Subject: Small robot arm for our bench cells

Hello,

We build small automation and training cells and sell them through about forty dealers, who also install and repair them. Customers keep asking for a six-axis robot arm that stands on the bench, loads small parts and works beside people's desks in dry rooms. We expect to sell 300 a year. It is a middle-priced product: cost matters, but an arm that comes back costs us the dealer.

It should carry 3 kg, with the load's centre up to 50 mm beyond the tool face, and reach 600 mm from the waist axis to the wrist centre. Every axis should manage at least 150°/s, and the waist should turn at least 150° each way. We need ±0.05 mm repeatability at the tool face. One fitter should be able to lift it, so 25 kg at most.

Our benches have four M8 threads on a 150 mm square. The base may be 200 mm wide, and 360 mm deep including its sockets. The tool face must be ISO 9409-1-31.5-4-M5. Our own cabinet supplies six 200 V servo drives, 24 V and air. The customer's gripper needs eight signal wires and two 4 mm air lines at the forearm. No cable may hang outside, and we want IP30.

If power fails, the arm must stay where it is. After six months switched off it must still know its position. If a drive runs away on one of the three large axes, fully loaded, it may spoil a cheap part but not the structure.

Dealers must be able to change any belt or motor with hand tools and without cutting a wire. Arms travel in unheated vans, down to -5 °C.

Regards,
Head of product

The designer's answer:

**What the shoulder has to hold**

The worst static case is the arm stretched level with 3 kg, 50 mm beyond the flange. The shoulder decides most of the layout, so I start there.

Reach can come from links alone or partly from an offset. With the shoulder on the waist axis, I need two 300 mm links. With it 100 mm forward, two of 250 mm give the same 600 mm. The flange stands 65 mm beyond the wrist centre, so the load hangs 250 + 250 + 65 + 50 = 615 mm from the shoulder and asks 3 × 9.81 × 0.615 = 18 N m. With the links' own weight I estimate 43 N m. Links of 300 mm would bring that to about 51. A short size 25 strain wave unit is rated at 47 N m, so the offset shoulder keeps me in that size. The margin is thin, and I note it.

I choose strain wave units at all six joints. Planetary heads are cheaper, but their backlash works at a 600 mm radius, where 0.05 mm is about 17 seconds of arc. The first five joints also have a belt ahead of the reducer, so a belt's error is divided by 80 or more.

| Axis | Static need, N m | Rated / peak, N m | Speed, °/s |
|---|---|---|---|
| J1 waist | none | 67 / 157 | 180 |
| J2 shoulder | 43 | 47 / 110 | 180 |
| J3 elbow | 16 | 28 / 57 | 180 |
| J4 roll | under 4 | 18 / 43 | 222 |
| J5 bend | under 4 | 5.4 / 19 | 225 |
| J6 flange | 1.5, load 50 mm off axis | 5.4 / 19 | 360 |

The needs at J2 and J3 are estimates. J4 and J5 follow from 3 × 9.81 × 0.115 = 3.4 N m and a little for the wrist itself. The waist has only inertia to move, about 3 kg m² stretched, so 67 N m brings it to speed in roughly 0.15 s before the rotor is counted. The motors are 400 W at J1 and J2, 200 W at J3, 100 W at J4, and 50 W at J5 and J6. At J4 the motor sets the rating: 0.32 N m × 81 × 0.7 = 18 N m. Every motor has a brake, so a power failure leaves the arm where it stands.

**Keeping the joints narrow**

A 400 W motor with brake and encoder is 114 mm long. Put in line with the shoulder reducer, it would stand some 170 mm out from the middle. I lay it across the turret instead, 110 mm from the joint, and drive the reducer by a 1:1 toothed belt under a cover. The turret is then 180 mm wide over both covers. J3 and J5 follow the same pattern.

Each forked joint has its reducer in the near cheek and a hollow aluminium stub with a thin ball bearing in the far one. The belt has one side and the harness the other. At J2, eight M6 screws clamp the casting between the reducer and a steel plug: 8 × 9 kN × 0.15 × 20 mm = 216 N m of grip, against a peak of 110. The far bearing floats in its bore, so heat can't load the two bearings against each other. At -5 °C an aluminium stub of 40 mm shrinks 0.011 mm more than its steel ring, so I give it 0.015 mm of interference and a snap ring.

The last axis could take bevel gears from a motor in the forearm. They need shimming and add backlash. I put a 50 W motor in line behind the flange. It is 87 mm long, which gives the wrist a tail that swings at 64 mm radius. The fork's root lies 67 mm from the bend axis, and plugs stand 1 mm out of it, so 2 mm is left. J6 needs a size 14 gear set in a slim Ø51 housing made to order, which is a supply risk.

**One harness up the middle**

With no cable outside, the waist and the roll axis must be hollow. That rules out an ordinary motor on the waist axis. It stands upright in a box behind the pedestal, 130 mm back, where the bench is free. Thirteen lines pass the waist through a sleeve of 25 mm bore and fill 40 % of it; seven pass the roll axis through 16 mm and fill 47 %. The sleeves keep them off the spinning hollow shafts.

Ties and rubber grips give each of the first five joints its own free length. The waist has 610 mm, coiled in the pedestal, so 170° would be 280° a metre if it were all twist. The roll axis has only 345 mm, or 520° a metre, and must loop to live. I therefore ask for fine-stranded cores, greased and loose in braid, not jacketed cable.

A board on the connector plate carries a 3.6 V AA lithium cell for the encoders' turn counts. At 0.3 mA, about 2.4 Ah lasts 8,000 hours.

**When a drive runs away**

I estimate 22 J at the waist, 16 at the shoulder and 5 at the elbow. A Ø25 bumper, as the shoulder has, doesn't fit into the 24 mm between the pedestal's deck and the turret, so at the waist a steel dog meets a soft S235 pin that bends. The runaway drive keeps pushing with 157 N m. The dog strikes 15 mm above the neck's root and 80 mm from the axis, so 157 × 15 / 80 = 29 N m of the neck's strength goes to holding the drive. A Ø10 neck yields at about 300 × 10³ / 6 = 50 N m and would bend 22 / (50 - 29) = 1 rad, which may let the dog ride over it. The Ø12 neck yields at 300 × 12³ / 6 = 86 N m, and 22 J takes 22 / (86 - 29) = 0.4 rad. It is driven out from below and replaced. The dog's tip and the pin's buffer ring meet just past 170° each way. Urethane bumpers stop the shoulder and elbow. There too a runaway drive keeps pushing: 110 N m over the forward bumper's 7 mm, 58 mm out, adds 13 J to the shoulder's 16, and that bumper takes 22. At the elbow 57 N m over 4.5 mm, 71 mm out, adds 4 J to the 5, and a bumper takes 7. The bumpers must be sized anew for this push.

**Making 300 a year**

Five hollow bodies, from the pedestal to the forearm, carry the wrist and the load. Die casting tools don't pay at this volume. Milling the pedestal from solid would start with a block of about 26 kg. I use sand castings in A356-T6, with about 1° of draft and walls mostly of 4 to 6 mm, milled at the seats. Peak shoulder torque puts less than 3 MPa into the upper arm beside its hub, so casting and the stops' blows set the metal, not steady stress. The pedestal's motor ledges and panel corners are thick places that the foundry must chill.

The wrist body, small and thin-walled, is milled from 6061. The covers are ABS mouldings. Each side cover is symmetrical and serves both sides, so three moulds give six covers. Motor plates are laser-cut steel with slots that give 1 mm of belt adjustment each way. Input shafts are 42CrMo4 with ground seats.

**Building and repairing it**

The J1 unit goes under the turret, and the turret on to the pedestal. The upper arm follows, then the elbow housing with its roll drive already fitted on the bench, the forearm, the wrist and the flange. The motors are plugged in along the way, those of J3 and J6 before they go in, and the side covers are left to the end.

A dealer reaches the J2, J3 and J5 belts by taking off a cover with six screws. The J1 and J4 belts run round the harness. For J1 the arm comes off the bench, the harness is freed from the bottom plate, and the connector plate is passed, sockets and all, through the belt's loop. It measures 2 × (110 + 45) = 310 mm round, and the belt is 440 mm long. For J4 the lines are unplugged in the forearm and drawn back, and the belt comes out with its motor through the elbow's rear. No wire is cut, but these are long jobs.

**Check against the request**

- Payload: torque not yet shown, with J2 at 43 of 47 N m by estimate. To be measured, and the reducers' ratings are to be confirmed with their supplier.
- Reach: met, 600 mm to the wrist centre.
- Speed: met; the slowest axes do 3000 rpm × 6 / 100 = 180°/s, against 150.
- Waist: met, ±170° against ±150°. Beyond 120° the controller must keep the shoulder within 130° forward, or the upper arm meets the rear box.
- Repeatability: to be tested.
- Mass: 22.5 kg by estimate. Bought reducers may weigh up to 0.55 kg more each than I allow, so 25 kg could be missed. Their order must cap the excess at 1.5 kg in all, which leaves 1 kg for heavier castings and the new stops, and more tightly from the elbow outward: 0.4 kg more on each of those four would put J2 at 49 N m, over its 47. To be weighed.
- Base: met, 180 mm wide of 200 and 323 mm deep of 360 over its sockets. Bolt pattern: met, four Ø9 holes on a 150 mm square. Tool face: met, four M5 on Ø31.5, with a Ø20 recess and a Ø5 pin hole.
- Gripper lines: met, eight wires and two air lines at the forearm, none outside.
- Cabinet: six 200 V motors with 24 V brakes take 18 + 12 = 30 of the main connector's 42 contacts. Whether the cabinet's drives read the motors' 17-bit encoders has to be settled before the motors are ordered.
- IP30: to be tested with a probe.
- People at their desks: not met by the arm alone. The waist's 22 J can injure, so the cell needs an interlocked guard, which takes bench room: the load's centre swings 100 + 615 = 715 mm from the waist axis. The guard's size and doors have to be worked out with the cell.
- Holding without power: six brakes, of which the shoulder's has the most to hold, 43 / 100 = 0.43 N m at the motor. To be tested. Five of them hold through a belt, so a broken belt lets its joint go. Small belted arms commonly hold this way, and at rest the shoulder's belt pulls only 0.43 / 0.019 = 23 N on its pulley of 19 mm radius. Still, I have all five belts renewed every 10,000 hours or three years, whichever comes first, to be confirmed with their supplier, and the arm must be lowered or propped before anyone reaches under it or slackens a belt. The model that follows still lacks the new stops of shoulder and elbow, the speed trip and the guard, which hold up its release.
- Position memory: met by calculation from a fresh cell, about eleven months against six. Nights and weekends drain it too, and after 8,000 - 4,380 = 3,620 hours off it no longer has six months in it. The manual must have it renewed by then, with the encoders powered but the motors' 200 V off, as the cell sits in the box with their contacts.
- Runaway: not met until the shoulder's and elbow's stops change and a speed trip guards all three large axes, then to be tested. The waist's pin is sized for the push, but all three energies are at 3000 rpm. The motors can reach 6000, with four times the energy, which neither pin nor bumpers take, so a speed trip outside the drives has to be worked out with the cabinet. J4 to J6 have only the controller's limits, and it must also block roll in the last 12° of the elbow's fold. A runaway drive heeds no such limit, so the shoulder's forward stop must halt it short of 130° and the elbow's short of those 12°, at some cost in range. Turned back that far, the forward bumper would stand clear of the turret's nose, so it needs a new place.
- Repair without cutting wires: to be tried on the first arm; J1 and J4 are the slow ones.
- Cold: by calculation the stubs' fits stay tight at -5 °C, but at the larger ones by only 0.004 mm, so the snap rings matter. That leaves too little for the journal's tolerance, so its drawing must give 0.015 mm as the least interference. Grease and harness to be tested.
- Cost: not costed. Harness life needs a rig test.

design.py (build123d, millimetres) builds the pieces and their assembly, and ends with product, the parts list, where each made piece names the folder of its shop programs. Part 1 of 4:

FILE: design.py
"""Six-axis table arm, 3 kg at 600 mm: five cored castings in A356-T6, six servo motors with strain wave units, belts under moulded covers."""

import math
from collections import defaultdict, namedtuple
from functools import cache

from build123d import *


# ---------------------------------------------------------------- axes
SHOULDER = (-100, 320)
ARM_LENGTH, FOREARM_LENGTH, TOOL_LENGTH = 250, 250, 65
ARM_RISE, FOREARM_RISE = 36, 23.5

# Each moving link is drawn in its side view: X along it, Y up, Z along the joint axes toward the belts.
BASE = Location()
TURRET = Rot(90, 0, 0)
ARM = TURRET * Pos(*SHOULDER) * Rot(0, 0, ARM_RISE)
ELBOW = ARM * Pos(ARM_LENGTH, 0) * Rot(0, 0, -ARM_RISE - FOREARM_RISE)
FOREARM = ELBOW
WRIST = FOREARM * Pos(-FOREARM_LENGTH, 0) * Rot(0, 0, FOREARM_RISE)
FACING = {"+Z": Rot(0, 0, 0), "-Z": Rot(180, 0, 0), "+X": Rot(0, 90, 0), "-X": Rot(0, -90, 0), "+Y": Rot(-90, 0, 0), "-Y": Rot(90, 0, 0)}


def on(way, x=0, y=0, z=0):
    """A face at that point, looking that way."""
    return Pos(x, y, z) * FACING[way]


def polar(r, angle, about=(0, 0)):
    return about[0] + r * math.cos(math.radians(angle)), about[1] + r * math.sin(math.radians(angle))


def circle_of(diameter, count, first=0):
    return [polar(diameter / 2, first + k * 360 / count) for k in range(count)]


def corners_of(x, y):
    return [(x, y), (-x, y), (-x, -y), (x, -y)]


def oblong(x0, x1, y0, y1, r):
    return [(x0, y0, r), (x1, y0, r), (x1, y1, r), (x0, y1, r)]


# ---------------------------------------------------------------- shop sizes
DRAFT = math.tan(math.radians(1.1))  # on the column and on the flanks of every casting
STOCK, WALL, PRINT = 2, 5, 16  # machining stock, cast wall, length of a core print
LEAD, SLIP, PRESS = 0.5, 0.03, 0.04  # lead-in chamfer; clearance of a pilot, taken off the shaft; interference of a pressed sleeve
GRIP = 0.006  # a ball bearing's inner ring is tight on its k5 seat; its outer ring slides in an H7 bore
STUB_GRIP = 0.015  # on an aluminium stub it stays tight down to -10 C, and a snap ring holds it against the shoulder
PITCH = {2.5: 0.45, 3: 0.5, 4: 0.7, 5: 0.8, 6: 1, 8: 1}  # M8 x 1 is the user socket's fine thread
CLEAR = {2.5: 2.9, 3: 3.4, 4: 4.5, 5: 5.5, 6: 6.6, 8: 9}
HEAD = {2.5: 4.5, 3: 5.5, 4: 7, 5: 8.5, 6: 10, 8: 13}
SOCKET = {2.5: 2, 3: 2.5, 4: 3, 5: 4, 6: 5, 8: 6}
KEYS = {8: (3, 1.8), 12: (4, 2.5), 14: (5, 3)}  # DIN 6885 A, by shaft: width, and depth in the shaft
WASHER = {3: (3.2, 7, 0.5), 4: (4.3, 9, 0.8), 8: (8.4, 16, 1.6)}  # ISO 7089
NUTS = {4: (7, 3.2)}  # ISO 4032
SUNK_HEAD = 6.7  # ISO 10642 M3
THIN_BEARINGS = {"6808": (40, 52, 7), "6706": (30, 37, 4)}
BEARINGS = {"688": (8, 16, 5), "6801": (12, 21, 5), **THIN_BEARINGS}

# kind: "tap" (blind), "tap through", "drill", "sunk" (countersunk), "ream", "spot" (flat bottom), "seat" (milled), "seal" (milled, with a lead-in), "bore" (bored to a fit, with a lead-in)
Holes = namedtuple("Holes", "kind face spots d depth")
CENTRE = [(0, 0)]
MARK_D, MARK_DEEP = 2, 1.2


def witness(face):
    """A zero mark. Each joint has a pair, which line up at its zero to well within the half motor turn that the encoder can't tell"""
    return Holes("drill", face * Pos(0, 0, 1), CENTRE, MARK_D, MARK_DEEP + 1)


# ---------------------------------------------------------------- bought drives
# frame, corner radius, flange, lengths of stator, brake and encoder, shaft and its length, pilot, screw circle, screw, power lead, oil seal, grams
Motor = namedtuple("Motor", "frame corner flange stator brake encoder shaft reach pilot circle screw lead seal grams")
MOTORS = {400: Motor(60, 9, 6, 60, 30, 24, 14, 30, 50, 70, 4, 5.5, None, 1500), 200: Motor(60, 9, 6, 46, 27, 24, 14, 25, 50, 70, 4, 5.5, None, 1100),
          100: Motor(40, 6, 5, 59, 24, 18, 8, 25, 30, 46, 3, 4.5, None, 640), 50: Motor(40, 6, 5, 45, 24, 18, 8, 25, 30, 46, 3, 4.5, (10, 18, 4), 530)}
MOTOR_SPIGOT, MOTOR_SHOULDER, MOTOR_KEY, MOTOR_KEY_AT, SHAFT_FLAT = 2.5, 3, 14, 16.5, 0.5
# Two sockets stand off one side of a motor, the power socket on the brake and the encoder's on the rear cap. Their leads leave toward the load, under a tie.
TERMINAL_HIGH, TERMINAL_WIDE, TERMINAL_LONG, LEAD_HIGH, THIN_LEAD, TIE = 8, 12, 11, 3.5, 4, (2.5, 1)
# Plugs are slim enough to pass the J4 sleeve one by one: side of the motor's middle, thickness, width, length in and out of the socket
Plug = namedtuple("Plug", "side thick width inside out")
POWER_PLUG, ENCODER_PLUG, USER_PLUG = Plug(1, 6.5, 9.5, 7, 9), Plug(-1, 5.5, 8, 7, 9), Plug(0, 4.6, 5.5, 4, 3)
# pitch, teeth, belt width, pulley width, belt back, pitch line over the tips
Belt = namedtuple("Belt", "pitch teeth width pulley back line")
BELTS = {1: Belt(5, 36, 12, 16, 1.7, 0.57), 2: Belt(5, 24, 12, 16, 1.7, 0.57), 3: Belt(3, 36, 9, 13, 1.2, 0.38), 4: Belt(3, 36, 6, 10, 1.2, 0.38), 5: Belt(3, 24, 6, 9, 1.2, 0.38)}
CENTRES = {1: 130, 2: 110, 3: 141, 4: 49.5, 5: 96}
# Short cup units of size 25 (85 x 37), 20 (70 x 30) and 14 (55 x 25). The flange seats on z = 0.
# flange, its thickness, screw circle, screws, angle of the first, thread, body, cup, reach of the output, output, its circle, its dowel, seal outside and width, grams
Cup = namedtuple("Cup", "flange thick circle count first screw body cup reach output out_circle dowel seal seal_wide grams")
CUPS = {2: Cup(85, 7, 78, 8, 0, 4, 70, 63, 30, 52, 40, 4, 78, 5, (320, 155, 10, 160)), 3: Cup(70, 7, 64, 12, 15, 3, 58, 51, 23, 45, 34, 3, 68, 8, (200, 95, 9, 105)),
        5: Cup(55, 7, 49, 6, 30, 2.5, 42.5, 35.6, 9, 31, 25, 2, None, None, (165, 35, 3, 45))}
CUP_PILOT, CUP_RING, CUP_SCREW = 24, 11, 6
FLAT_PILOT, FLAT_TOP, FLAT_SHAFT, FLAT_KEY = 12, 14, 8, 8
# Hollow units of size 25 (110 x 56) and 17 (80 x 56.5): flange, thickness, screw circle, screws, thread, pilot, its length, inner ring, its reach, its circle, holes, angle of the first, thread,
# output pilot, its length, cup, pulley seat, bore, length over the shaft, grams
Hat = namedtuple("Hat", "flange thick circle count screw pilot deep ring reach ring_circle ring_count ring_first ring_screw nose proud cup shaft bore length grams")
HATS = {1: Hat(110, 10, 102, 12, 4, 84, 3, 86, 24, 72, 12, 0, 5, 58, 3, 63.5, 38, 29, 56, (635, 385, 17, 320)),
        4: Hat(80, 6, 74, 12, 3, 60, 7, 60, 25, 54, 16, 11.25, 3, 45, 7, 44, 25, 19, 56.5, (230, 335, 12, 165))}
# J6 has the short cup gear set of size 14 (50 x 11) in a housing hardly wider than itself
J6_HOUSING, J6_LENGTH, J6_CIRCLE, J6_PILOT, J6_OUTPUT_PILOT = 51, 20, 46, 38, 20
J6_SPIGOT, J6_GRAMS = 3.5, (134, 52, 4, 46)
# Urethane bumpers of 90 Shore A: name, diameter, height, thread, stud, grams. The large one takes 22 J in 7 mm with 7 kN, the elbow's 7 J in 4.5 mm with 3.3 kN.
Bumper = namedtuple("Bumper", "name across high screw stud grams")
BUMPER, ELBOW_BUMPER, LARGE_BUMPER = Bumper("Bumper", 12, 7, 4, 6, 2), Bumper("Elbow bumper", 16, 12, 4, 8, 5), Bumper("Large bumper", 25, 20, 6, 10, 20)
BUMPER_SEAT, BUMPER_FLOOR, STRUCK_WALL = 29, 11, 12  # of a large bumper: its seat, the metal under it, and the wall that it strikes
OVERRUN = 0.5  # degrees beyond its range at which a joint meets its bumper
SHOULDER_SWING, ELBOW_SWING = (90 - 60, 90 + 155), (55, 295)  # the upper arm over the rearward level; between the links
# The J1 stop pin gives way. The stretched arm with its load and the rotor bring 22 J at full speed, and the drive pushes on with 157 N m. They bend the soft neck by 22 degrees with 5.8 kN, 140 MPa in the socket. It is then renewed.
STOP_SHANK, STOP_NECK, STOP_TIP, STOP_RING = (16, 22), (12, 13), 10, (18, 8)  # across, long
# Cable ties on screwed stand-offs, each drawn tight on the lines that pass it: bore, height of its middle, screw beside it, pad, thread
Clip = namedtuple("Clip", "bore high foot pad screw")
CLIPS = {"base": Clip(18, 14.5, 18, 5, 4), "turret": Clip(16.5, 14.5, 18, 5, 4), "arm": Clip(15, 14.5, 18, 5, 4), "elbow": Clip(12.5, 8, 11, 5, 4)}
# Tubes that keep the harness off the hollow shafts: bore, wall, length, head, its length
Sleeve = namedtuple("Sleeve", "bore wall length head deep")
SLEEVES = {1: Sleeve(25, 1, 59, 32, 7), 4: Sleeve(16, 1, 60, 45, 5)}
# Motor plates: thickness, half width, ear from the centre, ear radius, screw, travel each way
Plate = namedtuple("Plate", "thick half ear round screw travel")
LARGE_PLATE, SMALL_PLATE = Plate(4, 30.5, 35.5, 5, 4, 1), Plate(3, 20.5, 25.5, 4.5, 3, 1)
LARGE_EARS = [(0, LARGE_PLATE.ear), (0, -LARGE_PLATE.ear), (LARGE_PLATE.ear + 1, 0)]
SMALL_EARS = [(0, SMALL_PLATE.ear), (0, -SMALL_PLATE.ear)]
WAIST_EAR = 37.5
WAIST_EARS = corners_of(12, WAIST_EAR)

# ---------------------------------------------------------------- pedestal
FOOT, FOOT_THICK, FOOT_CORNER, BOLT_SQUARE = 180, 20, 14, 150
FOOT_BOLT = 30
COLUMN_R, COLUMN_TOP, PEDESTAL_TOP, CONE_FOOT, CONE_TOP = 78, 174, 187, 71, 64
MARK_WIDTH, MARK_REACH, MARK_TOP = 22, 73, 181
DECK_TOP, DECK_THICK, DECK_BORE, WAIST_SEAL = 166, 8, HATS[1].nose, 120
BOX_HALF, BOX_REAR, BOX_OPEN, BOX_FRAME, BOX_FLOOR = 58, 200, 44, 11, 6
LID_FRONT, LID_OPEN, LID_SCREW, PANEL_SCREW = 92, 45.5, 50, 50
LEDGE_TOP, POST_R, POST_SEAT, POST_BOSS, POST_LOW, WAIST_SEAL_WIDE = 127, 80, 24, 30, 139, 7
HATCH, HATCH_RIM, HATCH_RECESS, HATCH_DEEP, HATCH_CIRCLE = 104, 14, 124, 5, 114
PANEL_THICK, LID_THICK, PANEL_HALF, PANEL_LOW, PANEL_HIGH = 4, 2, 54, 4, 162
MAIN_AT, ENCODER_AT, USER_AT, AIR_AT, BOARD_AT = (22, 60), (-24, 38), (-26, 67), [(-34, 83), (-22, 83)], (0, 126)  # on the panel
EARTH_AT, BOND_AT = (-10, 96), (-32, 97)  # the earth screws inside and outside
MAIN_FLANGE, MAIN_SCREWS, MAIN_CUT = (43, 93), (32, 83), (35, 60)  # bulkhead housing of size 10 B
ENCODER_D, ENCODER_REAR, ENCODER_CUT, ENCODER_SQUARE, ENCODER_FLANGE = 31.75, 30.2, 31, 14.7, 36.5  # MIL-DTL-26482 shell 20: barrel, rear body, cut-out for front mounting, screws, flange
USER_SPAN, USER_SHELL, USER_CUT = 12.5, (19.3, 10.7), (22.2, 13)  # D-sub 9 to IEC 60807: screws, rear shell, cut-out for front mounting
BOARD, BOARD_CORNER, BOARD_HOLES, BOARD_PLUG, SPACER = (76, 46, 1.6), 2, corners_of(33, 18), (-6, 16), 5
CELL_AT, CELL_PEGS = (-26, -6), [(-23.25, 0), (23.25, -12)]  # Keystone 2460 AA holder
PANEL = on("+Y", 0, BOX_REAR, 0) * Rot(0, 0, 180)
J1_SEAT = on("-Z", 0, 0, DECK_TOP + HATS[1].reach)
J1_MOTOR = Pos(0, CENTRES[1], LEDGE_TOP) * Rot(0, 0, 90)
J1_PULLEY = 136
BASE_CLIP = Pos(0, 0, HATCH_DEEP) * Rot(0, 0, 90)  # on the bottom plate

FOOT_HOLES = Holes("drill", Pos(0, 0, FOOT_THICK - 1), corners_of(BOLT_SQUARE / 2, BOLT_SQUARE / 2), CLEAR[8], FOOT_THICK - 1)
BENCH = Pos(0, 0, FOOT_BOLT - FOOT_HOLES.depth - WASHER[8][2])  # the foot bolts go this deep into the bench, from whose top all heights are counted
DECK_HOLES = Holes("drill", Pos(0, 0, DECK_TOP), circle_of(HATS[1].ring_circle, HATS[1].ring_count), CLEAR[5], DECK_THICK)
DECK_DOWEL = Holes("ream", Pos(0, 0, DECK_TOP), [polar(HATS[1].ring_circle / 2, 15)], 4, 5)
LEDGE_HOLES = Holes("tap through", J1_MOTOR, WAIST_EARS, 4, 10)
LID_HOLES = Holes("tap", Pos(0, 0, DECK_TOP), [(x, y) for x in (LID_SCREW, -LID_SCREW) for y in (LID_FRONT + 10, BOX_REAR - 16)], 3, 7)
POST_HOLE = Holes("bore", Pos(0, POST_R, DECK_TOP), CENTRE, *STOP_SHANK)
POST_HOLES = [Holes("seat", Pos(0, POST_R, PEDESTAL_TOP), CENTRE, POST_SEAT, PEDESTAL_TOP - DECK_TOP), POST_HOLE,
              POST_HOLE._replace(kind="drill", d=8, depth=DECK_TOP - POST_LOW)]  # a bent pin is driven out from below
PEDESTAL_MARK = witness(on("-Y", 0, -MARK_REACH, MARK_TOP - 3))
HATCH_HOLES = Holes("tap through", on("-Z", 0, 0, HATCH_DEEP), circle_of(HATCH_CIRCLE, 4, 45), 3, 9)
PANEL_HOLES = Holes("tap", PANEL, [(x, z) for x in (PANEL_SCREW, -PANEL_SCREW) for z in (22, 82, 142)], 3, 7)
PEDESTAL_HOLES = [
    Holes("seat", Pos(0, 0, PEDESTAL_TOP), CENTRE, WAIST_SEAL - 6, PEDESTAL_TOP - DECK_TOP), Holes("seal", Pos(0, 0, PEDESTAL_TOP), CENTRE, WAIST_SEAL, WAIST_SEAL_WIDE),
    Holes("bore", Pos(0, 0, DECK_TOP), CENTRE, DECK_BORE, DECK_THICK), Holes("spot", FOOT_HOLES.face * Pos(0, 0, STOCK), FOOT_HOLES.spots, 18, STOCK),
    FOOT_HOLES, DECK_HOLES, DECK_DOWEL, LEDGE_HOLES, LID_HOLES, *POST_HOLES,
    Holes("seat", on("-Z"), CENTRE, HATCH_RECESS, HATCH_DEEP), HATCH_HOLES, Holes("ream", on("-Z"), [(-BOLT_SQUARE / 2, 50), (BOLT_SQUARE / 2, 50)], 6, 10), PANEL_HOLES, PEDESTAL_MARK]

# ---------------------------------------------------------------- what shoulder and elbow share
HUB_HALF, CHEEK_IN, CHEEK_SEAT, WEB = 44, 47, 56, 8
OUTPUT_FLANGE, TIP_FLOAT, TIP_RELIEF = 4, 0.4, 12  # of the steel output plugs: the flange, the small bearing's room to float, the relief under its inner ring
STUB_PILOT, STUB_CIRCLE, STUB_FLANGE, STUB_BORE, STUB_THICK = 53, 63, 72, 32, 3
TIP_AT, COLLAR_AT, CAP_AT, BEARING_AT, CAP_THICK, PULLEY_AT, SHAFT_END = -25, -8, 2.5, 5, 4.5, 12, 26  # from the cheek's seat
INPUT_SHAFT, KEY_LENGTH, KEYS_AT = BEARINGS["6801"][0], 10, (-1.5, 19)  # one key for the wave generator, one for the pulley
SNAP_RING, SNAP_GROOVE = (1.75, 1), (21.8, 1.1)  # SB 21: its section; the groove's diameter and width
STUB_BUSH, SMALL_STUB_BUSH = 26, 10  # lengths of the rubber bushes; at J2 and J3 the harness rides on both rims, so the bush lines the whole bore and stands out of it
STUB_RING, STUB_GROOVE, STUB_LAND = (2.3, 1.5), (0.4, 1.6), 1.2  # SW 30 and SW 40: their section; the groove's depth and width; what stands beyond it
COVER_WALL, COVER_EAR, WELL = 2.5, 3, 3.4


def cheek_holes(at, unit):
    """A forked joint: the reducer's seat in the near cheek, the stub's in the far one."""
    near, far = on("+Z", *at, CHEEK_SEAT), on("-Z", *at, -CHEEK_SEAT)
    floor = CHEEK_SEAT - CHEEK_IN
    return [Holes("bore", near, CENTRE, unit.body, floor), Holes("tap through", near, circle_of(unit.circle, unit.count, unit.first), unit.screw, floor),
            Holes("bore", far, CENTRE, STUB_PILOT, floor), Holes("tap through", far, circle_of(STUB_CIRCLE, 4, 45), 4, floor)]


def output_at(unit):
    return CHEEK_SEAT - unit.reach


def output_flange(unit):
    return unit.out_circle + HEAD[CUP_SCREW]


def output_holes(unit):
    return Holes("drill", Pos(0, 0, output_at(unit)), circle_of(unit.out_circle, 8), CLEAR[CUP_SCREW], WEB)


def output_dowel(unit):
    return Holes("ream", Pos(0, 0, output_at(unit)), [polar(unit.out_circle / 2, 22.5)], unit.dowel, 5)


def hub_holes(unit):
    """The hub that turns between the cheeks: seal bore, output web and the seat of the support bearing."""
    output = output_at(unit)
    return [Holes("bore", Pos(0, 0, HUB_HALF), CENTRE, unit.seal, HUB_HALF - output), Holes("bore", Pos(0, 0, output), CENTRE, CUP_PILOT, WEB), output_holes(unit), output_dowel(unit),
            Holes("bore", on("-Z", 0, 0, -HUB_HALF), CENTRE, BEARINGS["6808"][1], BEARINGS["6808"][2] + 1), Holes("seat", on("-Z", 0, 0, output - WEB - STOCK), CENTRE, output_flange(unit) + 1, STOCK)]


def zero_mark(plate, turn, radius):
    """On the edge of a cheek, where the tick of a hub's zero plate stands when the hub is turned so far."""
    return Rot(0, 0, math.degrees(math.atan2(plate.position.Y, plate.position.X)) + turn) * on("+X", radius, 0, CHEEK_IN + 3)


ZERO_PLATE, ZERO_SCREWS = (22, 8, 1), [(-6, 0), (6, 0)]
ZERO_AT = HUB_HALF - ZERO_PLATE[2]  # the plates are let in, so that their screws pass under the cheeks
ARM_ZERO, ELBOW_ZERO = Pos(49, 28, ZERO_AT) * Rot(0, 0, 120), Pos(-39, 31, ZERO_AT) * Rot(0, 0, 48)

# ---------------------------------------------------------------- turret
TURRET_FLOOR, TURRET_DECK, TURRET_HALF, TURRET_REAR, TURRET_NOSE, TURRET_RIM = DECK_TOP + HATS[1].reach, 12, 56, 57, 77, 72
TURRET_SIDE = [(-86, 165, 8), (90, 165, 8), (90, 287, 8), (22, 318, 70), (-55, 284, 10), (-86, 197, 20)]
TURRET_LEAN, J2_MOTOR_TURN = -32, 114
TURRET_LOBES = [(0, 0, 50), (51, -152.5, -110), (CENTRES[2], 0, 53), (51, 152.5, -110)]
TURRET_SCREWS = [(-46, 0, 180), (0, 46, 90), (0, -46, -90), (CENTRES[2], 49, 90), (CENTRES[2], -49, -90), (CENTRES[2] + 49, 0, 0)]
TURRET_COVER = [(0, 0), (7, 0.3), (18, 8)]  # height over the rim, and inset
TURRET_BACK = [(0, 191, 302, 55, 7), (8, 194, 298, 54, 8), (23, 211, 283, 42, 8)]  # depth, bottom, top, half width, corner
TURRET_BACK_SCREWS = [(way * 51.5, y, 90 - 90 * way) for way in (1, -1) for y in (207, 288)]
# The stop dog bends the stop pin. Two dowels take the blow, and its screws only hold it on.
DOG, DOG_FACE, DOG_LOW = (40, 34, 8), 75, 180
DOG_TIP, DOG_SCREWS, DOG_PINS = (8, 9.5), [(0, 196), (0, 207)], [(12, 201), (-12, 201)]
CHEEK = Pos(*SHOULDER) * Rot(0, 0, TURRET_LEAN)
J2_MOTOR = Pos(*polar(CENTRES[2], TURRET_LEAN, SHOULDER), CHEEK_SEAT) * Rot(0, 0, J2_MOTOR_TURN)
TURRET_UNDER = on("-Y", 0, TURRET_FLOOR, 0)
HARNESS_WAY = CHEEK * Rot(0, 0, -14)
TURRET_CLIP = HARNESS_WAY * on("-Z", 45, 0, -CHEEK_SEAT) * Rot(0, 0, 180)
HARNESS_AT = CHEEK_SEAT + CLIPS["turret"].high
# The upper arm brings J2 16 J with load, rotor and fall. Forward, its back meets a bumper in the turret's nose; rearward, a bumper under it meets the turret's hump. Each has 7 mm of stroke.
NOSE_TURN, NOSE_LEVER, ARM_BACK, NOSE_SIDE = SHOULDER_SWING[1] + OVERRUN, 58, 46.2, 18
NOSE_STOP = Pos(*SHOULDER) * Rot(0, 0, NOSE_TURN) * Pos(NOSE_LEVER, ARM_BACK + LARGE_BUMPER.high)
HUMP, HUMP_SIDE = (20, 311.3), -32  # where it is struck


def bumper_holes(stop, z):
    """The milled seat of a large bumper, which looks along -Y, and its thread."""
    seat = stop * on("-Y", 0, 0, z)
    return [Holes("seat", seat * Pos(0, 0, 10), CENTRE, BUMPER_SEAT, 10), Holes("tap through", seat, CENTRE, LARGE_BUMPER.screw, BUMPER_FLOOR)]


def rim_holes(frame, screws, rim):
    return [Holes("tap", frame * on(way, 0, 0, z), [s[:2] for s in screws], 3, 8) for way, z in (("+Z", rim), ("-Z", -rim))]


TURRET_RIMS = rim_holes(CHEEK, TURRET_SCREWS, TURRET_RIM)
J2_CHEEKS = [h._replace(face=CHEEK * h.face) for h in cheek_holes((0, 0), CUPS[2])]
J2_PLATE_HOLES = Holes("tap", J2_MOTOR, LARGE_EARS, 4, 10.5)
J1_FLANGE_HOLES = Holes("tap", TURRET_UNDER, circle_of(HATS[1].circle, HATS[1].count), 4, 7.5)
TURRET_BACK_HOLES = Holes("tap", on("+X", TURRET_REAR), [s[:2] for s in TURRET_BACK_SCREWS], 3, 8)
DOG_HOLES = Holes("tap", on("-X", -DOG_FACE), DOG_SCREWS, 5, 10.5)
DOG_DOWELS = Holes("ream", DOG_HOLES.face, DOG_PINS, 8, 12)
TURRET_CLIP_HOLE = Holes("tap through", TURRET_CLIP, [(0, CLIPS["turret"].foot)], CLIPS["turret"].screw, CHEEK_SEAT - CHEEK_IN)
NOSE_HOLES = bumper_holes(NOSE_STOP, NOSE_SIDE)
TURRET_MARK = witness(Pos(*SHOULDER) * zero_mark(ARM_ZERO, 90, TURRET_LOBES[0][2] + 0.5))
TURRET_HOLES = [
    Holes("seat", CHEEK * Pos(0, 0, TURRET_RIM), CENTRE, CUPS[2].flange + 1, TURRET_RIM - CHEEK_SEAT), Holes("seat", CHEEK * Pos(0, 0, TURRET_RIM), [(CENTRES[2], 0)], 88, TURRET_RIM - CHEEK_SEAT),
    Holes("seat", CHEEK * on("-Z", 0, 0, -TURRET_RIM), CENTRE, STUB_FLANGE + 2, TURRET_RIM - CHEEK_SEAT), Holes("spot", TURRET_CLIP * Pos(0, 0, STOCK), TURRET_CLIP_HOLE.spots, 16, STOCK),
    *J2_CHEEKS, *TURRET_RIMS, J2_PLATE_HOLES, TURRET_CLIP_HOLE,
    Holes("bore", TURRET_UNDER, CENTRE, HATS[1].pilot, HATS[1].deep), Holes("bore", TURRET_UNDER * Pos(0, 0, -HATS[1].deep), CENTRE, SLEEVES[1].head, SLEEVES[1].deep),
    Holes("seat", TURRET_UNDER, CENTRE, SLEEVES[1].head - 2, TURRET_DECK + 1), J1_FLANGE_HOLES, TURRET_BACK_HOLES, DOG_HOLES, DOG_DOWELS, TURRET_MARK, *NOSE_HOLES]

# ---------------------------------------------------------------- upper arm
J3_MOTOR_AT, ARM_RIM, ARM_FORK = ARM_LENGTH - CENTRES[3], 66, 97
ARM_HUB = [(0, 0, 52), (48, -105.5, -60), (J3_MOTOR_AT, 0, 47), (48, 105.5, -60)]
ARM_LOBES = [(J3_MOTOR_AT, 0, 48.5), (134, 71.5, 120), (198, -243.5, -200), (ARM_LENGTH, 0, 47.5), (198, 243.5, -200), (134, -71.5, 120)]
ARM_SCREWS = [(J3_MOTOR_AT - 44.5, 0, 180), (106, 44.5, 90), (106, -44.5, -90), (ARM_LENGTH, 43.5, 90), (ARM_LENGTH, -43.5, -90), (ARM_LENGTH + 43.5, 0, 0)]
ARM_COVER = [(0, 0), (4, 0.2), (20, 16)]
J3_MOTOR = Pos(J3_MOTOR_AT, 0, CHEEK_SEAT)
HUMP_TURN = OVERRUN - SHOULDER_SWING[0]
HUMP_STOP = Rot(0, 0, HUMP_TURN) * Pos(HUMP[0] - SHOULDER[0], HUMP[1] - SHOULDER[1] + LARGE_BUMPER.high)
# J3 stops on a lug of the elbow housing, which doesn't roll with J4. It meets a bumper on each edge of the far cheek with 5 J from links, load and rotor.
LUG_TURN, LUG_FROM, LUG_TO, LUG_WIDE, LUG_END, LUG_LEVER, LUG_AT = 5, 58, 77, 16, -64, 71, -55.5
LUG_WEDGE = [(-12, 0, 1), (9, 0, 1), (2.5, 26, 1), (-12, 26, 1)]  # behind each bumper
LUG_SWING = 180 - ELBOW_SWING[0] - LUG_TURN + OVERRUN
LUG_STOPS = [(Pos(ARM_LENGTH, 0) * Rot(0, 0, side * LUG_SWING) * Pos(LUG_LEVER, side * (LUG_WIDE / 2 + ELBOW_BUMPER.high)), side) for side in (1, -1)]
LUG_BUMPERS = [stop * on("-Y" if side > 0 else "+Y", 0, 0, LUG_AT) for stop, side in LUG_STOPS]
FOLD_STOP = Pos(157, 45) * Rot(0, 0, 39)  # the pad that keeps the folded forearm off the fork; X is square to its underside
FORK_NOTCHES = [(FOLD_STOP, 24, 9), (Pos(154, -41) * Rot(0, 0, -63), 32, 24)]  # length and half width; the second clears the opened forearm
FOLD_BUMPER = FOLD_STOP * on("+X", 0.2)
GREASE_AT, GREASE_PORTS = 33, [93, 156]
GREASE_HOLES = [Holes("tap through", Rot(0, 0, angle) * on("+X", ARM_HUB[0][2], 0, GREASE_AT), CENTRE, 5, ARM_HUB[0][2] - CUPS[2].seal / 2 + 0.5) for angle in GREASE_PORTS]
ARM_WAY = Pos(ARM_LENGTH, 0) * Rot(0, 0, -7.5)
ARM_CLIP = ARM_WAY * on("-Z", -91, 0, -CHEEK_SEAT)
ARM_RIMS = rim_holes(BASE, ARM_SCREWS, ARM_RIM)
J3_CHEEKS = cheek_holes((ARM_LENGTH, 0), CUPS[3])
J3_PLATE_HOLES = Holes("tap through", J3_MOTOR, LARGE_EARS, 4, CHEEK_SEAT - CHEEK_IN)
ARM_CLIP_HOLE = Holes("tap through", ARM_CLIP, [(0, CLIPS["arm"].foot)], CLIPS["arm"].screw, CHEEK_SEAT - CHEEK_IN)
HUMP_HOLES = bumper_holes(HUMP_STOP, HUMP_SIDE)
ARM_JIG = [Holes("tap", FOLD_BUMPER, CENTRE, BUMPER.screw, BUMPER.stud + 1.5), *[Holes("tap", b, CENTRE, ELBOW_BUMPER.screw, ELBOW_BUMPER.stud + 1.5) for b in LUG_BUMPERS], *GREASE_HOLES,
           witness(Pos(ARM_LENGTH, 0) * zero_mark(ELBOW_ZERO, -90, ARM_LOBES[3][2] + 0.3))]
ARM_HOLES = [
    Holes("seat", Pos(0, 0, ARM_RIM), [(ARM_LENGTH, 0)], CUPS[3].flange + 1, ARM_RIM - CHEEK_SEAT), Holes("seat", Pos(0, 0, ARM_RIM), [(J3_MOTOR_AT, 0)], 82, ARM_RIM - CHEEK_SEAT),
    Holes("spot", Pos(J3_MOTOR_AT, 0, CHEEK_SEAT + STOCK), LARGE_EARS[2:], 16, STOCK), Holes("seat", on("-Z", ARM_LENGTH, 0, -ARM_RIM), CENTRE, STUB_FLANGE + 2, ARM_RIM - CHEEK_SEAT),
    Holes("spot", ARM_CLIP * Pos(0, 0, STOCK), ARM_CLIP_HOLE.spots, 16, STOCK),
    *hub_holes(CUPS[2]), *J3_CHEEKS, *ARM_RIMS, J3_PLATE_HOLES, ARM_CLIP_HOLE, Holes("tap through", ARM_ZERO, ZERO_SCREWS, 2.5, WALL - ZERO_PLATE[2]), *HUMP_HOLES]

# ---------------------------------------------------------------- elbow housing
ELBOW_TOP, ELBOW_LOW, ELBOW_REAR, ELBOW_CREASE, ELBOW_KEEL = 46, -78, 45, -47, 26
ELBOW_SIDE = [(-53, ELBOW_TOP, 7), (-53, 0, 30), (-66.5, -38, 20), (-66.5, -60, 12), (-56, ELBOW_LOW, 8), (80, ELBOW_LOW, 8), (80, 20, 8), (34, ELBOW_TOP, 20)]
NECK_R, NECK_FACE, J4_AT, J4_WALL, J4_MOTOR_AT, J4_PULLEY = 43, -78, -62, 6, -36, -43
ELBOW_BACK, ELBOW_BACK_TOP = [(0, 0), (7, 0.5), (26, 6)], 40
ELBOW_BACK_SIDE = [(-5, -90, 1), (7, -90, 1), (7, -79, 1), (24, -67, 16), (24, -1, 4), (12, 6, 3), (12, 20, 25), (4, 41, 1), (4, 60, 1), (-5, 60, 1)]
ELBOW_BACK_SCREWS = [(way * 38.5, y, 90 - 90 * way) for way in (1, -1) for y in (-46, 16)]
J4_SEAT = on("-X", J4_AT)
J4_MOTOR = on("-X", J4_MOTOR_AT, -CENTRES[4]) * Rot(0, 0, 90)
J4_FLANGE_HOLES = Holes("tap through", J4_SEAT, circle_of(HATS[4].circle, HATS[4].count, 15), 3, J4_WALL)
J4_PLATE_HOLES = Holes("tap", on("+X", J4_MOTOR_AT - SMALL_PLATE.thick, -CENTRES[4]) * Rot(0, 0, 90), SMALL_EARS, 3, 8)
ELBOW_BACK_HOLES = Holes("tap", on("+X", ELBOW_REAR), [s[:2] for s in ELBOW_BACK_SCREWS], 3, 8)
WEEP = Holes("spot", ELBOW_BACK_HOLES.face, [(0, ELBOW_LOW)], 10, 0.5)  # drains the keel, and takes a blade to lift the cover
SHAFT_ROOM = Holes("spot", J4_MOTOR * on("-Z", 0, 0, 15), CENTRE, 12, MOTORS[100].reach + 2 - 15)  # for the end of the J4 motor's shaft, wherever the core lay
SADDLE, SADDLE_END = oblong(-LUG_TO, -48, -20, 20, 4), -45  # it spreads the lug's load over the neck and the wall behind it
ELBOW_CLIP = Pos(25, 33, 8 - HUB_HALF) * Rot(0, 0, 180)  # on a cast pad, screwed from outside
ELBOW_CLIP_HOLE = Holes("drill", ELBOW_CLIP * on("-Z", 0, CLIPS["elbow"].foot, -6.5), CENTRE, CLEAR[CLIPS["elbow"].screw], 6.5)
ROLL_ZERO = Rot(-45, 0, 0)
NECK_MARK = witness(ROLL_ZERO * on("+Y", NECK_FACE + 3, NECK_R))
ELBOW_HOLES = [
    *hub_holes(CUPS[3]), Holes("tap through", ELBOW_ZERO, ZERO_SCREWS, 2.5, WALL - ZERO_PLATE[2]),
    Holes("bore", on("-X", NECK_FACE), CENTRE, HATS[4].flange, J4_AT - NECK_FACE), Holes("seat", J4_SEAT, CENTRE, HATS[4].pilot + 1, J4_WALL), J4_FLANGE_HOLES,
    Holes("spot", J4_PLATE_HOLES.face * Pos(0, 0, STOCK), SMALL_EARS, 12, STOCK), Holes("spot", ELBOW_CLIP_HOLE.face * Pos(0, 0, STOCK), CENTRE, 9, STOCK), ELBOW_CLIP_HOLE, ELBOW_BACK_HOLES, WEEP, SHAFT_ROOM, NECK_MARK]

# ---------------------------------------------------------------- forearm
FOREARM_REAR, FOREARM_RIM, FORK_IN, FORK_FAR, FORK_SEAT, FORK_ROOT, FOREARM_WEB = -81, 42, 27, 35, 34, -183, 20
NOSE = (-254.5, 0, 31.5)
FOREARM_FLANKS = [(-226, -91.6, -60), (-180, -0.5, 40)]
FOREARM_SIDE = [NOSE, *FOREARM_FLANKS, (-70, -24.5, 10), (-70, 24.5, 10), *[(x, -y, r) for x, y, r in FOREARM_FLANKS[::-1]]]
FOREARM_LOBES = [NOSE, *FOREARM_FLANKS, (-116, -22, 14), (-91, -14, 8), (-91, 14, 8), (-116, 22, 14), *[(x, -y, r) for x, y, r in FOREARM_FLANKS[::-1]]]
FOREARM_CONE = (46, 22)  # radius at the rear face, and its angle
FOREARM_SCREWS = [(-282.3, 0, 180), (-238, 28.3, 90), (-238, -28.3, -90), (-152, 35, 90), (-152, -35, -90), (-86.8, 0, 0)]
FOREARM_COVER = [(0, 0), (16, 0.5), (26, 3)]
FOREARM_COVER_SIDE = [(-295, -5, 1), (-70, -5, 1), (-70, 7, 1), (-112, 24, 6), (-198, 24, 6), (-210, 20, 6), (-268, 20, 14), (-295, 2, 1)]
FOREARM_COVER_ROOF = [(-48, -5, 1), (48, -5, 1), (48, 9, 1), (24, 33, 1), (-24, 33, 1), (-48, 9, 1)]
J5_SEAT, J5_FAR = Pos(-FOREARM_LENGTH, 0, FORK_SEAT), on("-Z", -FOREARM_LENGTH, 0, -FOREARM_RIM)
J5_MOTOR = Pos(CENTRES[5] - FOREARM_LENGTH, 0, FORK_SEAT)
J5_WINDOW = J5_MOTOR * Rot(0, 0, 180)
J5_PULLEY, FORK_PLUG, FORK_WALL = FORK_SEAT + FLAT_TOP + 1, 7, 4.5
SMALL_STUB_FLANGE, SMALL_STUB_CIRCLE, SMALL_STUB_PILOT, SMALL_STUB_BORE = 50, 44, 38, 25
# The J6 leads part at a twin socket under the far cover: its length, width and height, its foot's thickness, and its screws
TWIN, TWIN_FOOT, TWIN_SCREWS = (14, 12, 17), 3, [(-3.5, -10), (3.5, -10)]
TWIN_AT = on("-Z", -191, -23, -FOREARM_RIM)
OUTLET, OUTLET_AT, OUTLET_ROOM, OUTLET_SCREWS = (44, 40, 18), on("+Y", -106, 38, 0), (34, 24, 15.5), [(0, 16), (0, -16)]
OUTLET_FRONT = on("-X", -OUTLET[0] / 2) * Rot(0, 0, -90)
OUTLET_AIR, OUTLET_USER = [(-8, 5.5), (8, 5.5)], [(0, 10.5)]
J4_OUTPUT = on("+X", J4_AT - HATS[4].reach)
FOREARM_RIMS = rim_holes(BASE, FOREARM_SCREWS, FOREARM_RIM)
J4_WEB = J4_OUTPUT.position.X - FOREARM_REAR + FOREARM_WEB
J4_RING = circle_of(HATS[4].ring_circle, HATS[4].ring_count, HATS[4].ring_first)
J4_OUTPUT_HOLES = Holes("drill", J4_OUTPUT, [(x, y) for x, y in J4_RING if abs(y) > abs(x)], CLEAR[3], J4_WEB)  # the eight that a driver reaches between the cheeks
J4_HEAD_SEAT, J4_LIP = HATS[4].ring + 1, SLEEVES[4].head - 3
DRIVER_HOLES = Holes("drill", on("-X", FORK_ROOT), J4_OUTPUT_HOLES.spots, FORK_PLUG, FORK_WALL + 0.5)
J4_DOWEL = Holes("ream", J4_OUTPUT, [(0, HATS[4].ring_circle / 2)], 3, 4)
J5_FLANGE_HOLES = Holes("tap through", J5_SEAT, circle_of(CUPS[5].circle, CUPS[5].count, CUPS[5].first), 2.5, FORK_SEAT - FORK_IN)
J5_STUB_HOLES = Holes("tap through", J5_FAR, circle_of(SMALL_STUB_CIRCLE, 4, 45), 2.5, FOREARM_RIM - FORK_FAR)
J5_PLATE_HOLES = Holes("tap through", J5_MOTOR, SMALL_EARS, 3, FORK_SEAT - FORK_IN)
OUTLET_HOLES = Holes("tap through", OUTLET_AT, OUTLET_SCREWS, 3, 7)
ROLL_MARKS = Holes("spot", Pos(0, 0, FOREARM_RIM), [(-89.5, 30), (-84, 30), (-84, 25)], 3, 10)
TWIN_HOLES = Holes("tap through", TWIN_AT, TWIN_SCREWS, 3, FOREARM_RIM - FORK_FAR)
FOREARM_MARKS = [witness(ROLL_ZERO * on("+Y", FOREARM_REAR - 3, FOREARM_CONE[0] + 1)), witness(on("+Y", -FOREARM_LENGTH, NOSE[2] + 0.5, -FORK_FAR - 3))]
FORK_DEEP = FOREARM_RIM - FORK_SEAT
FOREARM_HOLES = [
    Holes("seat", J5_SEAT * Pos(0, 0, FORK_DEEP), CENTRE, CUPS[5].flange + 1, FORK_DEEP), Holes("seat", J5_MOTOR * Pos(0, 0, FORK_DEEP), CENTRE, 62, FORK_DEEP),
    Holes("bore", J5_SEAT, CENTRE, CUPS[5].body, FORK_SEAT - FORK_IN), Holes("bore", J5_FAR, CENTRE, SMALL_STUB_PILOT, FOREARM_RIM - FORK_FAR), *FOREARM_RIMS,
    Holes("seat", on("+X", FOREARM_REAR), CENTRE, HATS[4].ring + 1, FOREARM_WEB - J4_WEB), Holes("bore", J4_OUTPUT, CENTRE, HATS[4].nose, HATS[4].proud + LEAD + SLEEVES[4].deep),
    Holes("seat", J4_OUTPUT, CENTRE, J4_LIP, J4_WEB + 1.5), J5_FLANGE_HOLES, J5_STUB_HOLES, J5_PLATE_HOLES, J4_OUTPUT_HOLES, J4_DOWEL, DRIVER_HOLES, OUTLET_HOLES, ROLL_MARKS, TWIN_HOLES, *FOREARM_MARKS]

# ---------------------------------------------------------------- wrist
WRIST_HALF, WRIST_HIGH, WRIST_CORNER, WRIST_FRONT, WRIST_REAR, ADAPTER = 25, 28, 8, -38, 33.5, 9
WRIST_ROOM, WRIST_ROOM_CORNER = 20.5, 6.2
WRIST_FAR, WRIST_CHANNEL = 33, 29  # the cable side is deeper, for the J6 motor's sockets and leads
WRIST_SCREWS = [(x, way * 24.3, 90 * way) for way in (1, -1) for x in (11, -11)]
WRIST_CAP = [(0, 0), (13, 0.4), (21, 2.5), (26, 6.5), (28, 11)]
WRIST_CAP_WALL = 2
J6_MOTOR = on("-X", WRIST_FRONT + ADAPTER)
J6_SEAT = on("-X", WRIST_FRONT)
J5_OUTPUT_HOLES = Holes("sunk", on("-Z", 0, 0, WRIST_ROOM), circle_of(CUPS[5].out_circle, 6), CLEAR[3], WRIST_HALF - WRIST_ROOM)
J5_DOWEL = Holes("ream", Pos(0, 0, WRIST_HALF), [polar(CUPS[5].out_circle / 2, 30)], CUPS[5].dowel, 3)
ADAPTER_HOLES = Holes("tap", J6_MOTOR, [s[:2] for s in WRIST_SCREWS], 2.5, 7)
ADAPTER_DOWELS = Holes("ream", J6_MOTOR, [(way * 5.5, way * WRIST_SCREWS[0][1]) for way in (1, -1)], 3, 4)
WRIST_MARK, ADAPTER_MARK = witness(on("+Y", 0, WRIST_HIGH, WRIST_CORNER + 1 - WRIST_FAR)), witness(on("+Y", 0, WRIST_HIGH, ADAPTER - 3))
WRIST_CAP_HOLES = Holes("tap", on("+X", WRIST_REAR), ADAPTER_HOLES.spots, 2.5, 6)
WRIST_HOLES = [Holes("bore", Pos(0, 0, WRIST_HALF), CENTRE, FLAT_PILOT, WRIST_HALF - WRIST_ROOM), J5_DOWEL,
               Holes("bore", on("-Z", 0, 0, -WRIST_FAR), CENTRE, BEARINGS["6706"][1], WRIST_FAR - WRIST_CHANNEL + 2.5), J5_OUTPUT_HOLES, ADAPTER_HOLES, WRIST_CAP_HOLES, ADAPTER_DOWELS, WRIST_MARK]
J6_HOLES = Holes("tap through", Pos(0, 0, ADAPTER), circle_of(J6_CIRCLE, 6, 30), 2.5, ADAPTER)
J6_MOTOR_HOLES = Holes("tap through", Pos(0, 0, ADAPTER), circle_of(MOTORS[50].circle, 4, 45), MOTORS[50].screw, ADAPTER)
# The motor's oil seal and an O-ring on each face of the adapter shut the J6 unit's grease in: bore, cord, and the depth and width of the groove
ORing = namedtuple("ORing", "bore cord deep wide")
UNIT_RING, MOTOR_RING = ORing(J6_PILOT, 1, 0.75, 1.4), ORing(33, 1.5, 1.15, 2)
J6_RECESS = J6_SPIGOT + 0.5
J6_ADAPTER_HOLES = [Holes("bore", Pos(0, 0, ADAPTER), CENTRE, J6_PILOT, J6_RECESS), Holes("bore", Pos(0, 0, ADAPTER - J6_RECESS), CENTRE, MOTORS[50].pilot, ADAPTER - J6_RECESS),
                    Holes("seat", Pos(0, 0, ADAPTER), CENTRE, UNIT_RING.bore + 2 * UNIT_RING.wide, UNIT_RING.deep), J6_HOLES, J6_MOTOR_HOLES,
                    Holes("drill", Pos(0, 0, ADAPTER), ADAPTER_HOLES.spots, CLEAR[2.5], ADAPTER), Holes("spot", Pos(0, 0, ADAPTER), ADAPTER_HOLES.spots, 5, 3),
                    ADAPTER_DOWELS._replace(face=Pos(0, 0, ADAPTER), depth=ADAPTER), ADAPTER_MARK]
# Tool face to ISO 9409-1-31.5-4-M5. Tools locate on the pin, and in the recess or on the rim, which stands 4.5 clear of the housing's screw heads
FLANGE_D, FLANGE_THICK, FLANGE_RECESS, FLANGE_CIRCLE = 40, 10, 20, 31.5
FLANGE_AT = on("-X", FLANGE_THICK - TOOL_LENGTH)
FLANGE_SCREWS = Holes("drill", Pos(0, 0, FLANGE_THICK), circle_of(30, 4)[1:], CLEAR[3], FLANGE_THICK)
FLANGE_DOWEL = Holes("ream", on("-Z"), [polar(14.5, 67.5)], 2, 3)
FLANGE_MARK = witness(on("+Y", 0, FLANGE_D / 2, FLANGE_THICK - 3))
FLANGE_HOLES = [FLANGE_DOWEL, Holes("tap through", Pos(0, 0, FLANGE_THICK), circle_of(FLANGE_CIRCLE, 4, 45), 5, FLANGE_THICK), Holes("ream", Pos(0, 0, FLANGE_THICK), [(FLANGE_CIRCLE / 2, 0)], 5, FLANGE_THICK),
                FLANGE_SCREWS, FLANGE_SCREWS._replace(kind="spot", d=6, depth=5), FLANGE_MARK]


# ================================================================ outlines and features
def contour(circles, inset=0):
    """The wire round circles (x, y, r), anticlockwise, joined by tangents; a negative r is a hollow."""
    circles = [(x, y, r - inset) for x, y, r in circles]
    ways = [math.degrees(math.atan2(b[1] - a[1], b[0] - a[0]) - math.acos((a[2] - b[2]) / math.dist(a[:2], b[:2]))) for a, b in zip(circles, circles[1:] + circles[:1])]
    edges = []
    for k, (x, y, r) in enumerate(circles):
        start, end, after = ways[k - 1], ways[k], circles[(k + 1) % len(circles)]
        sweep = (end - start) % 360 if r > 0 else -((start - end) % 360)
        edges.append(Edge.make_three_point_arc(*(polar(r, start + sweep * t, (x, y)) for t in (0, 0.5, 1))))
        edges.append(Edge.make_line(polar(r, end, (x, y)), polar(after[2], end, after[:2])))
    return Wire(edges)


def rounded(corners, inset=0):
    """The wire through corners (x, y, r), anticlockwise, each rounded."""
    circles = []
    for k, (x, y, r) in enumerate(corners):
        here = Vector(x, y)
        come, go = (here - Vector(corners[k - 1][:2])).normalized(), (Vector(corners[(k + 1) % len(corners)][:2]) - here).normalized()
        turn = math.copysign(1, come.cross(go).Z)
        radius = turn * max(r - turn * inset, min(r, 2))
        centre = here + Vector(-come.Y - go.Y, come.X + go.X) * ((inset + radius) / (1 + come.dot(go)))
        circles.append((centre.X, centre.Y, radius))
    return contour(circles)

def lofted(outline, shape, levels, at=BASE):
    """A solid through an outline at levels (z, inset)."""
    return Solid.make_loft([outline(shape, inset).moved(at * Pos(0, 0, z)) for z, inset in levels], ruled=True)


def drafted(half, inset=0):
    """Levels with draft to both sides of the parting."""
    return [(-half, inset), (0, inset - half * DRAFT), (half, inset)]


def ends(x0, x1, half):
    """What lies between two end faces that have draft."""
    return lofted(rounded, oblong(x0, x1, -100, 100, 3), drafted(half))


def prism(wire, low, high, at=BASE):
    return Solid.extrude(Face(wire).moved(Pos(0, 0, low)), (0, 0, high - low)).moved(at)


def section(points):
    """A half section (r, z), to revolve about Z."""
    return Face(Wire.make_polygon([(r, 0, z) for r, z in points]))


def turned(points, at=BASE):
    return Solid.revolve(section(points), 360, Axis.Z).moved(at)


def rod(d, low, high, at=BASE):
    return Solid.make_cylinder(d / 2, high - low).moved(at * Pos(0, 0, low))


def block(x0, x1, y0, y1, z0, z1, at=BASE):
    return Solid.make_box(x1 - x0, y1 - y0, z1 - z0).moved(at * Pos(x0, y0, z0))


def softened(solid, radius):
    """The solid with the edges of its two side faces rounded."""
    sides = solid.faces().sort_by(Axis.Z)
    return solid.fillet(radius, [*sides[0].edges(), *sides[-1].edges()])


def places(holes, lift=0):
    return [holes.face * Pos(x, y, lift) for x, y in holes.spots]


def hole_profile(holes):
    r, deep = holes.d / 2, -holes.depth
    if holes.kind == "tap":
        core, end = r - PITCH[holes.d] / 2, deep - 4 * PITCH[holes.d]
        return [(0, 0), (r, 0), (r, deep), (core, deep), (core, end), (0, end)]
    if holes.kind in ("bore", "seal"):
        return [(0, 0), (r + LEAD, 0), (r, -LEAD), (r, deep), (0, deep)]
    if holes.kind == "sunk":
        return [(0, 0), (SUNK_HEAD / 2, 0), (r, r - SUNK_HEAD / 2), (r, deep), (0, deep)]
    return [(0, 0), (r, 0), (r, deep), (0, deep)]


def drilled(*sets):
    """Cuts sets of holes into the part that is being built."""
    for wide in (True, False):
        if cutters := [turned(hole_profile(holes), place) for holes in sets if (holes.d > 5.5) == wide for place in places(holes)]:
            add(cutters, mode=Mode.SUBTRACT)


def bosses(screws, radius, low, high, at=BASE):
    """Screw bosses that grow out of a wall."""
    return [lofted(contour, [(0, 0, radius), (radius, 0, radius)], [(low, (low - high) * DRAFT * 1.5), (high, 0)], at * Pos(x, y) * Rot(0, 0, way)) for x, y, way in screws]


def cheek_pockets(lobes, screws, floor, rim, wall, at=BASE):
    """The belt and cable pockets of two cheeks, with their core prints."""
    pockets = []
    for side in ("+Z", "-Z"):
        with BuildPart() as pocket:
            plug = lofted(contour, lobes, [(floor, wall + 0.4), (rim + STOCK, wall), (rim + PRINT, wall + 0.6)])
            add(plug.fillet(2.5, plug.faces().sort_by(Axis.Z)[0].edges()).moved(at * FACING[side]))
            add(bosses(screws, 4, floor - 1, rim + PRINT + 1, at * FACING[side]), mode=Mode.SUBTRACT)
        pockets.append(pocket.part)
    return pockets


def window_of(motor):
    """The milled window in a cheek, in which a motor slides to tension its belt."""
    half = motor.frame / 2 + 0.8
    return oblong(-half - 0.4, half + 0.4, -half, half, motor.corner)


def notch_of(motor):
    """Where the motor's sockets pass the cheek: its middle in the window, and its outline."""
    return Pos(-motor.frame / 2 - 2, 0), oblong(-TERMINAL_HIGH, TERMINAL_HIGH, -TERMINAL_WIDE - 1.5, TERMINAL_WIDE + 1.5, 4.2)


def motor_window(motor, depth, at, stock=0):
    middle, notch = notch_of(motor)
    return prism(rounded(window_of(motor), stock), -depth, 3, at) + prism(rounded(notch, stock), -depth, 3, at * middle)


WINDOW_DEEP, FORK_WINDOW_DEEP = CHEEK_SEAT - CHEEK_IN + 3, FORK_SEAT - FORK_IN + 3
ZERO_SEAT = oblong(-ZERO_PLATE[0] / 2 - 0.3, ZERO_PLATE[0] / 2 + 0.3, -ZERO_PLATE[1] / 2 - 0.3, ZERO_PLATE[1] / 2 + 0.3, ZERO_PLATE[1] / 2)


# ================================================================ castings: each is its skin less its core, then machined
@cache
def pedestal_skin():
    with BuildPart() as skin:
        add(lofted(rounded, oblong(-FOOT / 2, FOOT / 2, -FOOT / 2, FOOT / 2, FOOT_CORNER), [(-STOCK, -0.3), (FOOT_THICK + 0.5, 0.2)]))
        fillet(skin.faces().sort_by(Axis.Z)[-1].edges(), 2)
        with BuildSketch(Plane.XZ) as column:
            shoulder = COLUMN_R - (COLUMN_TOP - FOOT_THICK) * DRAFT
            Polygon((0, 0), (COLUMN_R + 6, 0), (COLUMN_R + 6, FOOT_THICK + 0.5), (COLUMN_R, FOOT_THICK + 0.5), (shoulder, COLUMN_TOP - 1), (CONE_FOOT - 1.5, COLUMN_TOP + 1),
                    (CONE_TOP, PEDESTAL_TOP - 1), (CONE_TOP - 0.5, PEDESTAL_TOP + STOCK), (0, PEDESTAL_TOP + STOCK), align=None)
            fillet([v for v in column.vertices() if CONE_TOP < v.X <= COLUMN_R], 3)
        revolve(axis=Axis.Z)
        add(lofted(rounded, oblong(-BOX_HALF, BOX_HALF, 30, BOX_REAR + STOCK + 3, 4), [(-STOCK, -0.4), (DECK_TOP + STOCK, DECK_TOP * DRAFT - 0.4)]))
        fillet(skin.edges(Select.NEW).filter_by(lambda edge: edge.bounding_box().size.Z > 100), 4)
        add(lofted(rounded, oblong(-MARK_WIDTH / 2, MARK_WIDTH / 2, -MARK_REACH, -55, 3), [(COLUMN_TOP - 6, -0.4), (MARK_TOP + STOCK, 0)]))
    return skin.part


@cache
def pedestal_core():
    inside, under, bore = COLUMN_R - 6, DECK_TOP - DECK_THICK - STOCK, DECK_BORE / 2 - STOCK
    with BuildPart() as core:
        with BuildSketch(Plane.XZ) as room:
            Polygon((0, -STOCK - PRINT), (HATCH / 2 - 0.5, -STOCK - PRINT), (HATCH / 2, -STOCK), (HATCH / 2, HATCH_RIM), (inside, HATCH_RIM), (inside - under * DRAFT, under), (bore, under), (bore, DECK_TOP + STOCK),
                    (WAIST_SEAL / 2 - 5, DECK_TOP + STOCK), (WAIST_SEAL / 2 - 4.5, PEDESTAL_TOP + STOCK), (WAIST_SEAL / 2 - 5, PEDESTAL_TOP + PRINT), (0, PEDESTAL_TOP + PRINT), align=None)
            fillet([v for v in room.vertices() if v.X > CONE_TOP], 4)
        revolve(axis=Axis.Z)
        with BuildPart(mode=Mode.PRIVATE) as box:
            add(softened(lofted(rounded, oblong(6 - BOX_HALF, BOX_HALF - 6, 69, BOX_REAR - BOX_FRAME, 7), [(BOX_FLOOR, 0), (under - 0.5, under * DRAFT)]), 2.5))
            add(lofted(rounded, oblong(6 - BOX_HALF, BOX_HALF - 6, 30, 90, 4), [(HATCH_RIM, 0.5), (under - 1, under * DRAFT + 0.2)]))
            for way in (1, -1):
                ledge = Pos(way * WAIST_EAR, CENTRES[1])
                add(prism(rounded(oblong(-5.5, 5.5, -18, 18, 4)), LEDGE_TOP - 10, LEDGE_TOP + STOCK, ledge), mode=Mode.SUBTRACT)
                add(block(way * 9 - 9, way * 9 + 9, -13, 13, LEDGE_TOP - 9, LEDGE_TOP - 1, ledge), mode=Mode.SUBTRACT)
        add(box.part)
        add(rod(POST_BOSS, POST_LOW, DECK_TOP, Pos(0, POST_R)), mode=Mode.SUBTRACT)
        add(lofted(rounded, oblong(-LID_OPEN, LID_OPEN, LID_FRONT + 5, BOX_REAR - BOX_FRAME - 3.5, 5), [(under - 2, 0), (DECK_TOP + STOCK, 0), (DECK_TOP + PRINT, 0.5)]))
        add(prism(rounded(oblong(-BOX_OPEN, BOX_OPEN, 16, 150, 5)), -BOX_FRAME - 5, PRINT + 4, PANEL))
    return core.part


# Faced: where, and the box that the cutter sweeps (x0, x1, y0, y1) on that face.
PEDESTAL_FACES = [(Pos(0, 0, PEDESTAL_TOP), (-66, 66, -66, 66)), (Pos(0, 0, DECK_TOP), (-60, 60, LID_FRONT, BOX_REAR + 6)), (Pos(0, 0, MARK_TOP), (-14, 14, -78, -66.5)),
                  *[(Pos(x, CENTRES[1], LEDGE_TOP), (-6, 6, -19, 19)) for x in (WAIST_EAR, -WAIST_EAR)], (on("-Z"), (-94, 94, -BOX_REAR - 8, 94)), (PANEL, (-62, 62, -4, DECK_TOP + 4))]


def faced(faces):
    add([block(*box, 0, 3 * STOCK, face) for face, box in faces], mode=Mode.SUBTRACT)


def make_pedestal():
    with BuildPart() as pedestal:
        add(pedestal_skin())
        add(pedestal_core(), mode=Mode.SUBTRACT)
        faced(PEDESTAL_FACES)
        drilled(*PEDESTAL_HOLES)
        add(rod(HATS[1].ring + 2, DECK_TOP - DECK_THICK - STOCK - 1, DECK_TOP - DECK_THICK), mode=Mode.SUBTRACT)
    return pedestal.part


def turret_plan(radius):
    """Round about the waist axis in front, open to the rear."""
    with BuildPart() as plan:
        add(rod(2 * radius, 150, 340, FACING["+Y"]))
        add(block(0, 120, 150, 340, -radius, radius))
    return plan.part


@cache
def turret_body():
    with BuildPart() as body:
        add(softened(lofted(rounded, TURRET_SIDE, drafted(TURRET_HALF, 0.5)), 6))
        add(turret_plan(TURRET_NOSE), mode=Mode.INTERSECT)
        add(lofted(rounded, oblong(-120, TURRET_REAR + 1.5, TURRET_FLOOR - 1.5, 350, 1), drafted(TURRET_HALF + 1)), mode=Mode.INTERSECT)
    return body.part


@cache
def turret_skin():
    with BuildPart() as skin:
        add(turret_body())
        for side in ("+Z", "-Z"):
            add(lofted(contour, TURRET_LOBES, [(CHEEK_IN, -0.6), (TURRET_RIM + STOCK, 0)], CHEEK * FACING[side]))
            fillet([edge for edge in skin.edges(Select.NEW) if abs(edge.center().Z) > TURRET_HALF - 0.01], 2.5)
    return skin.part
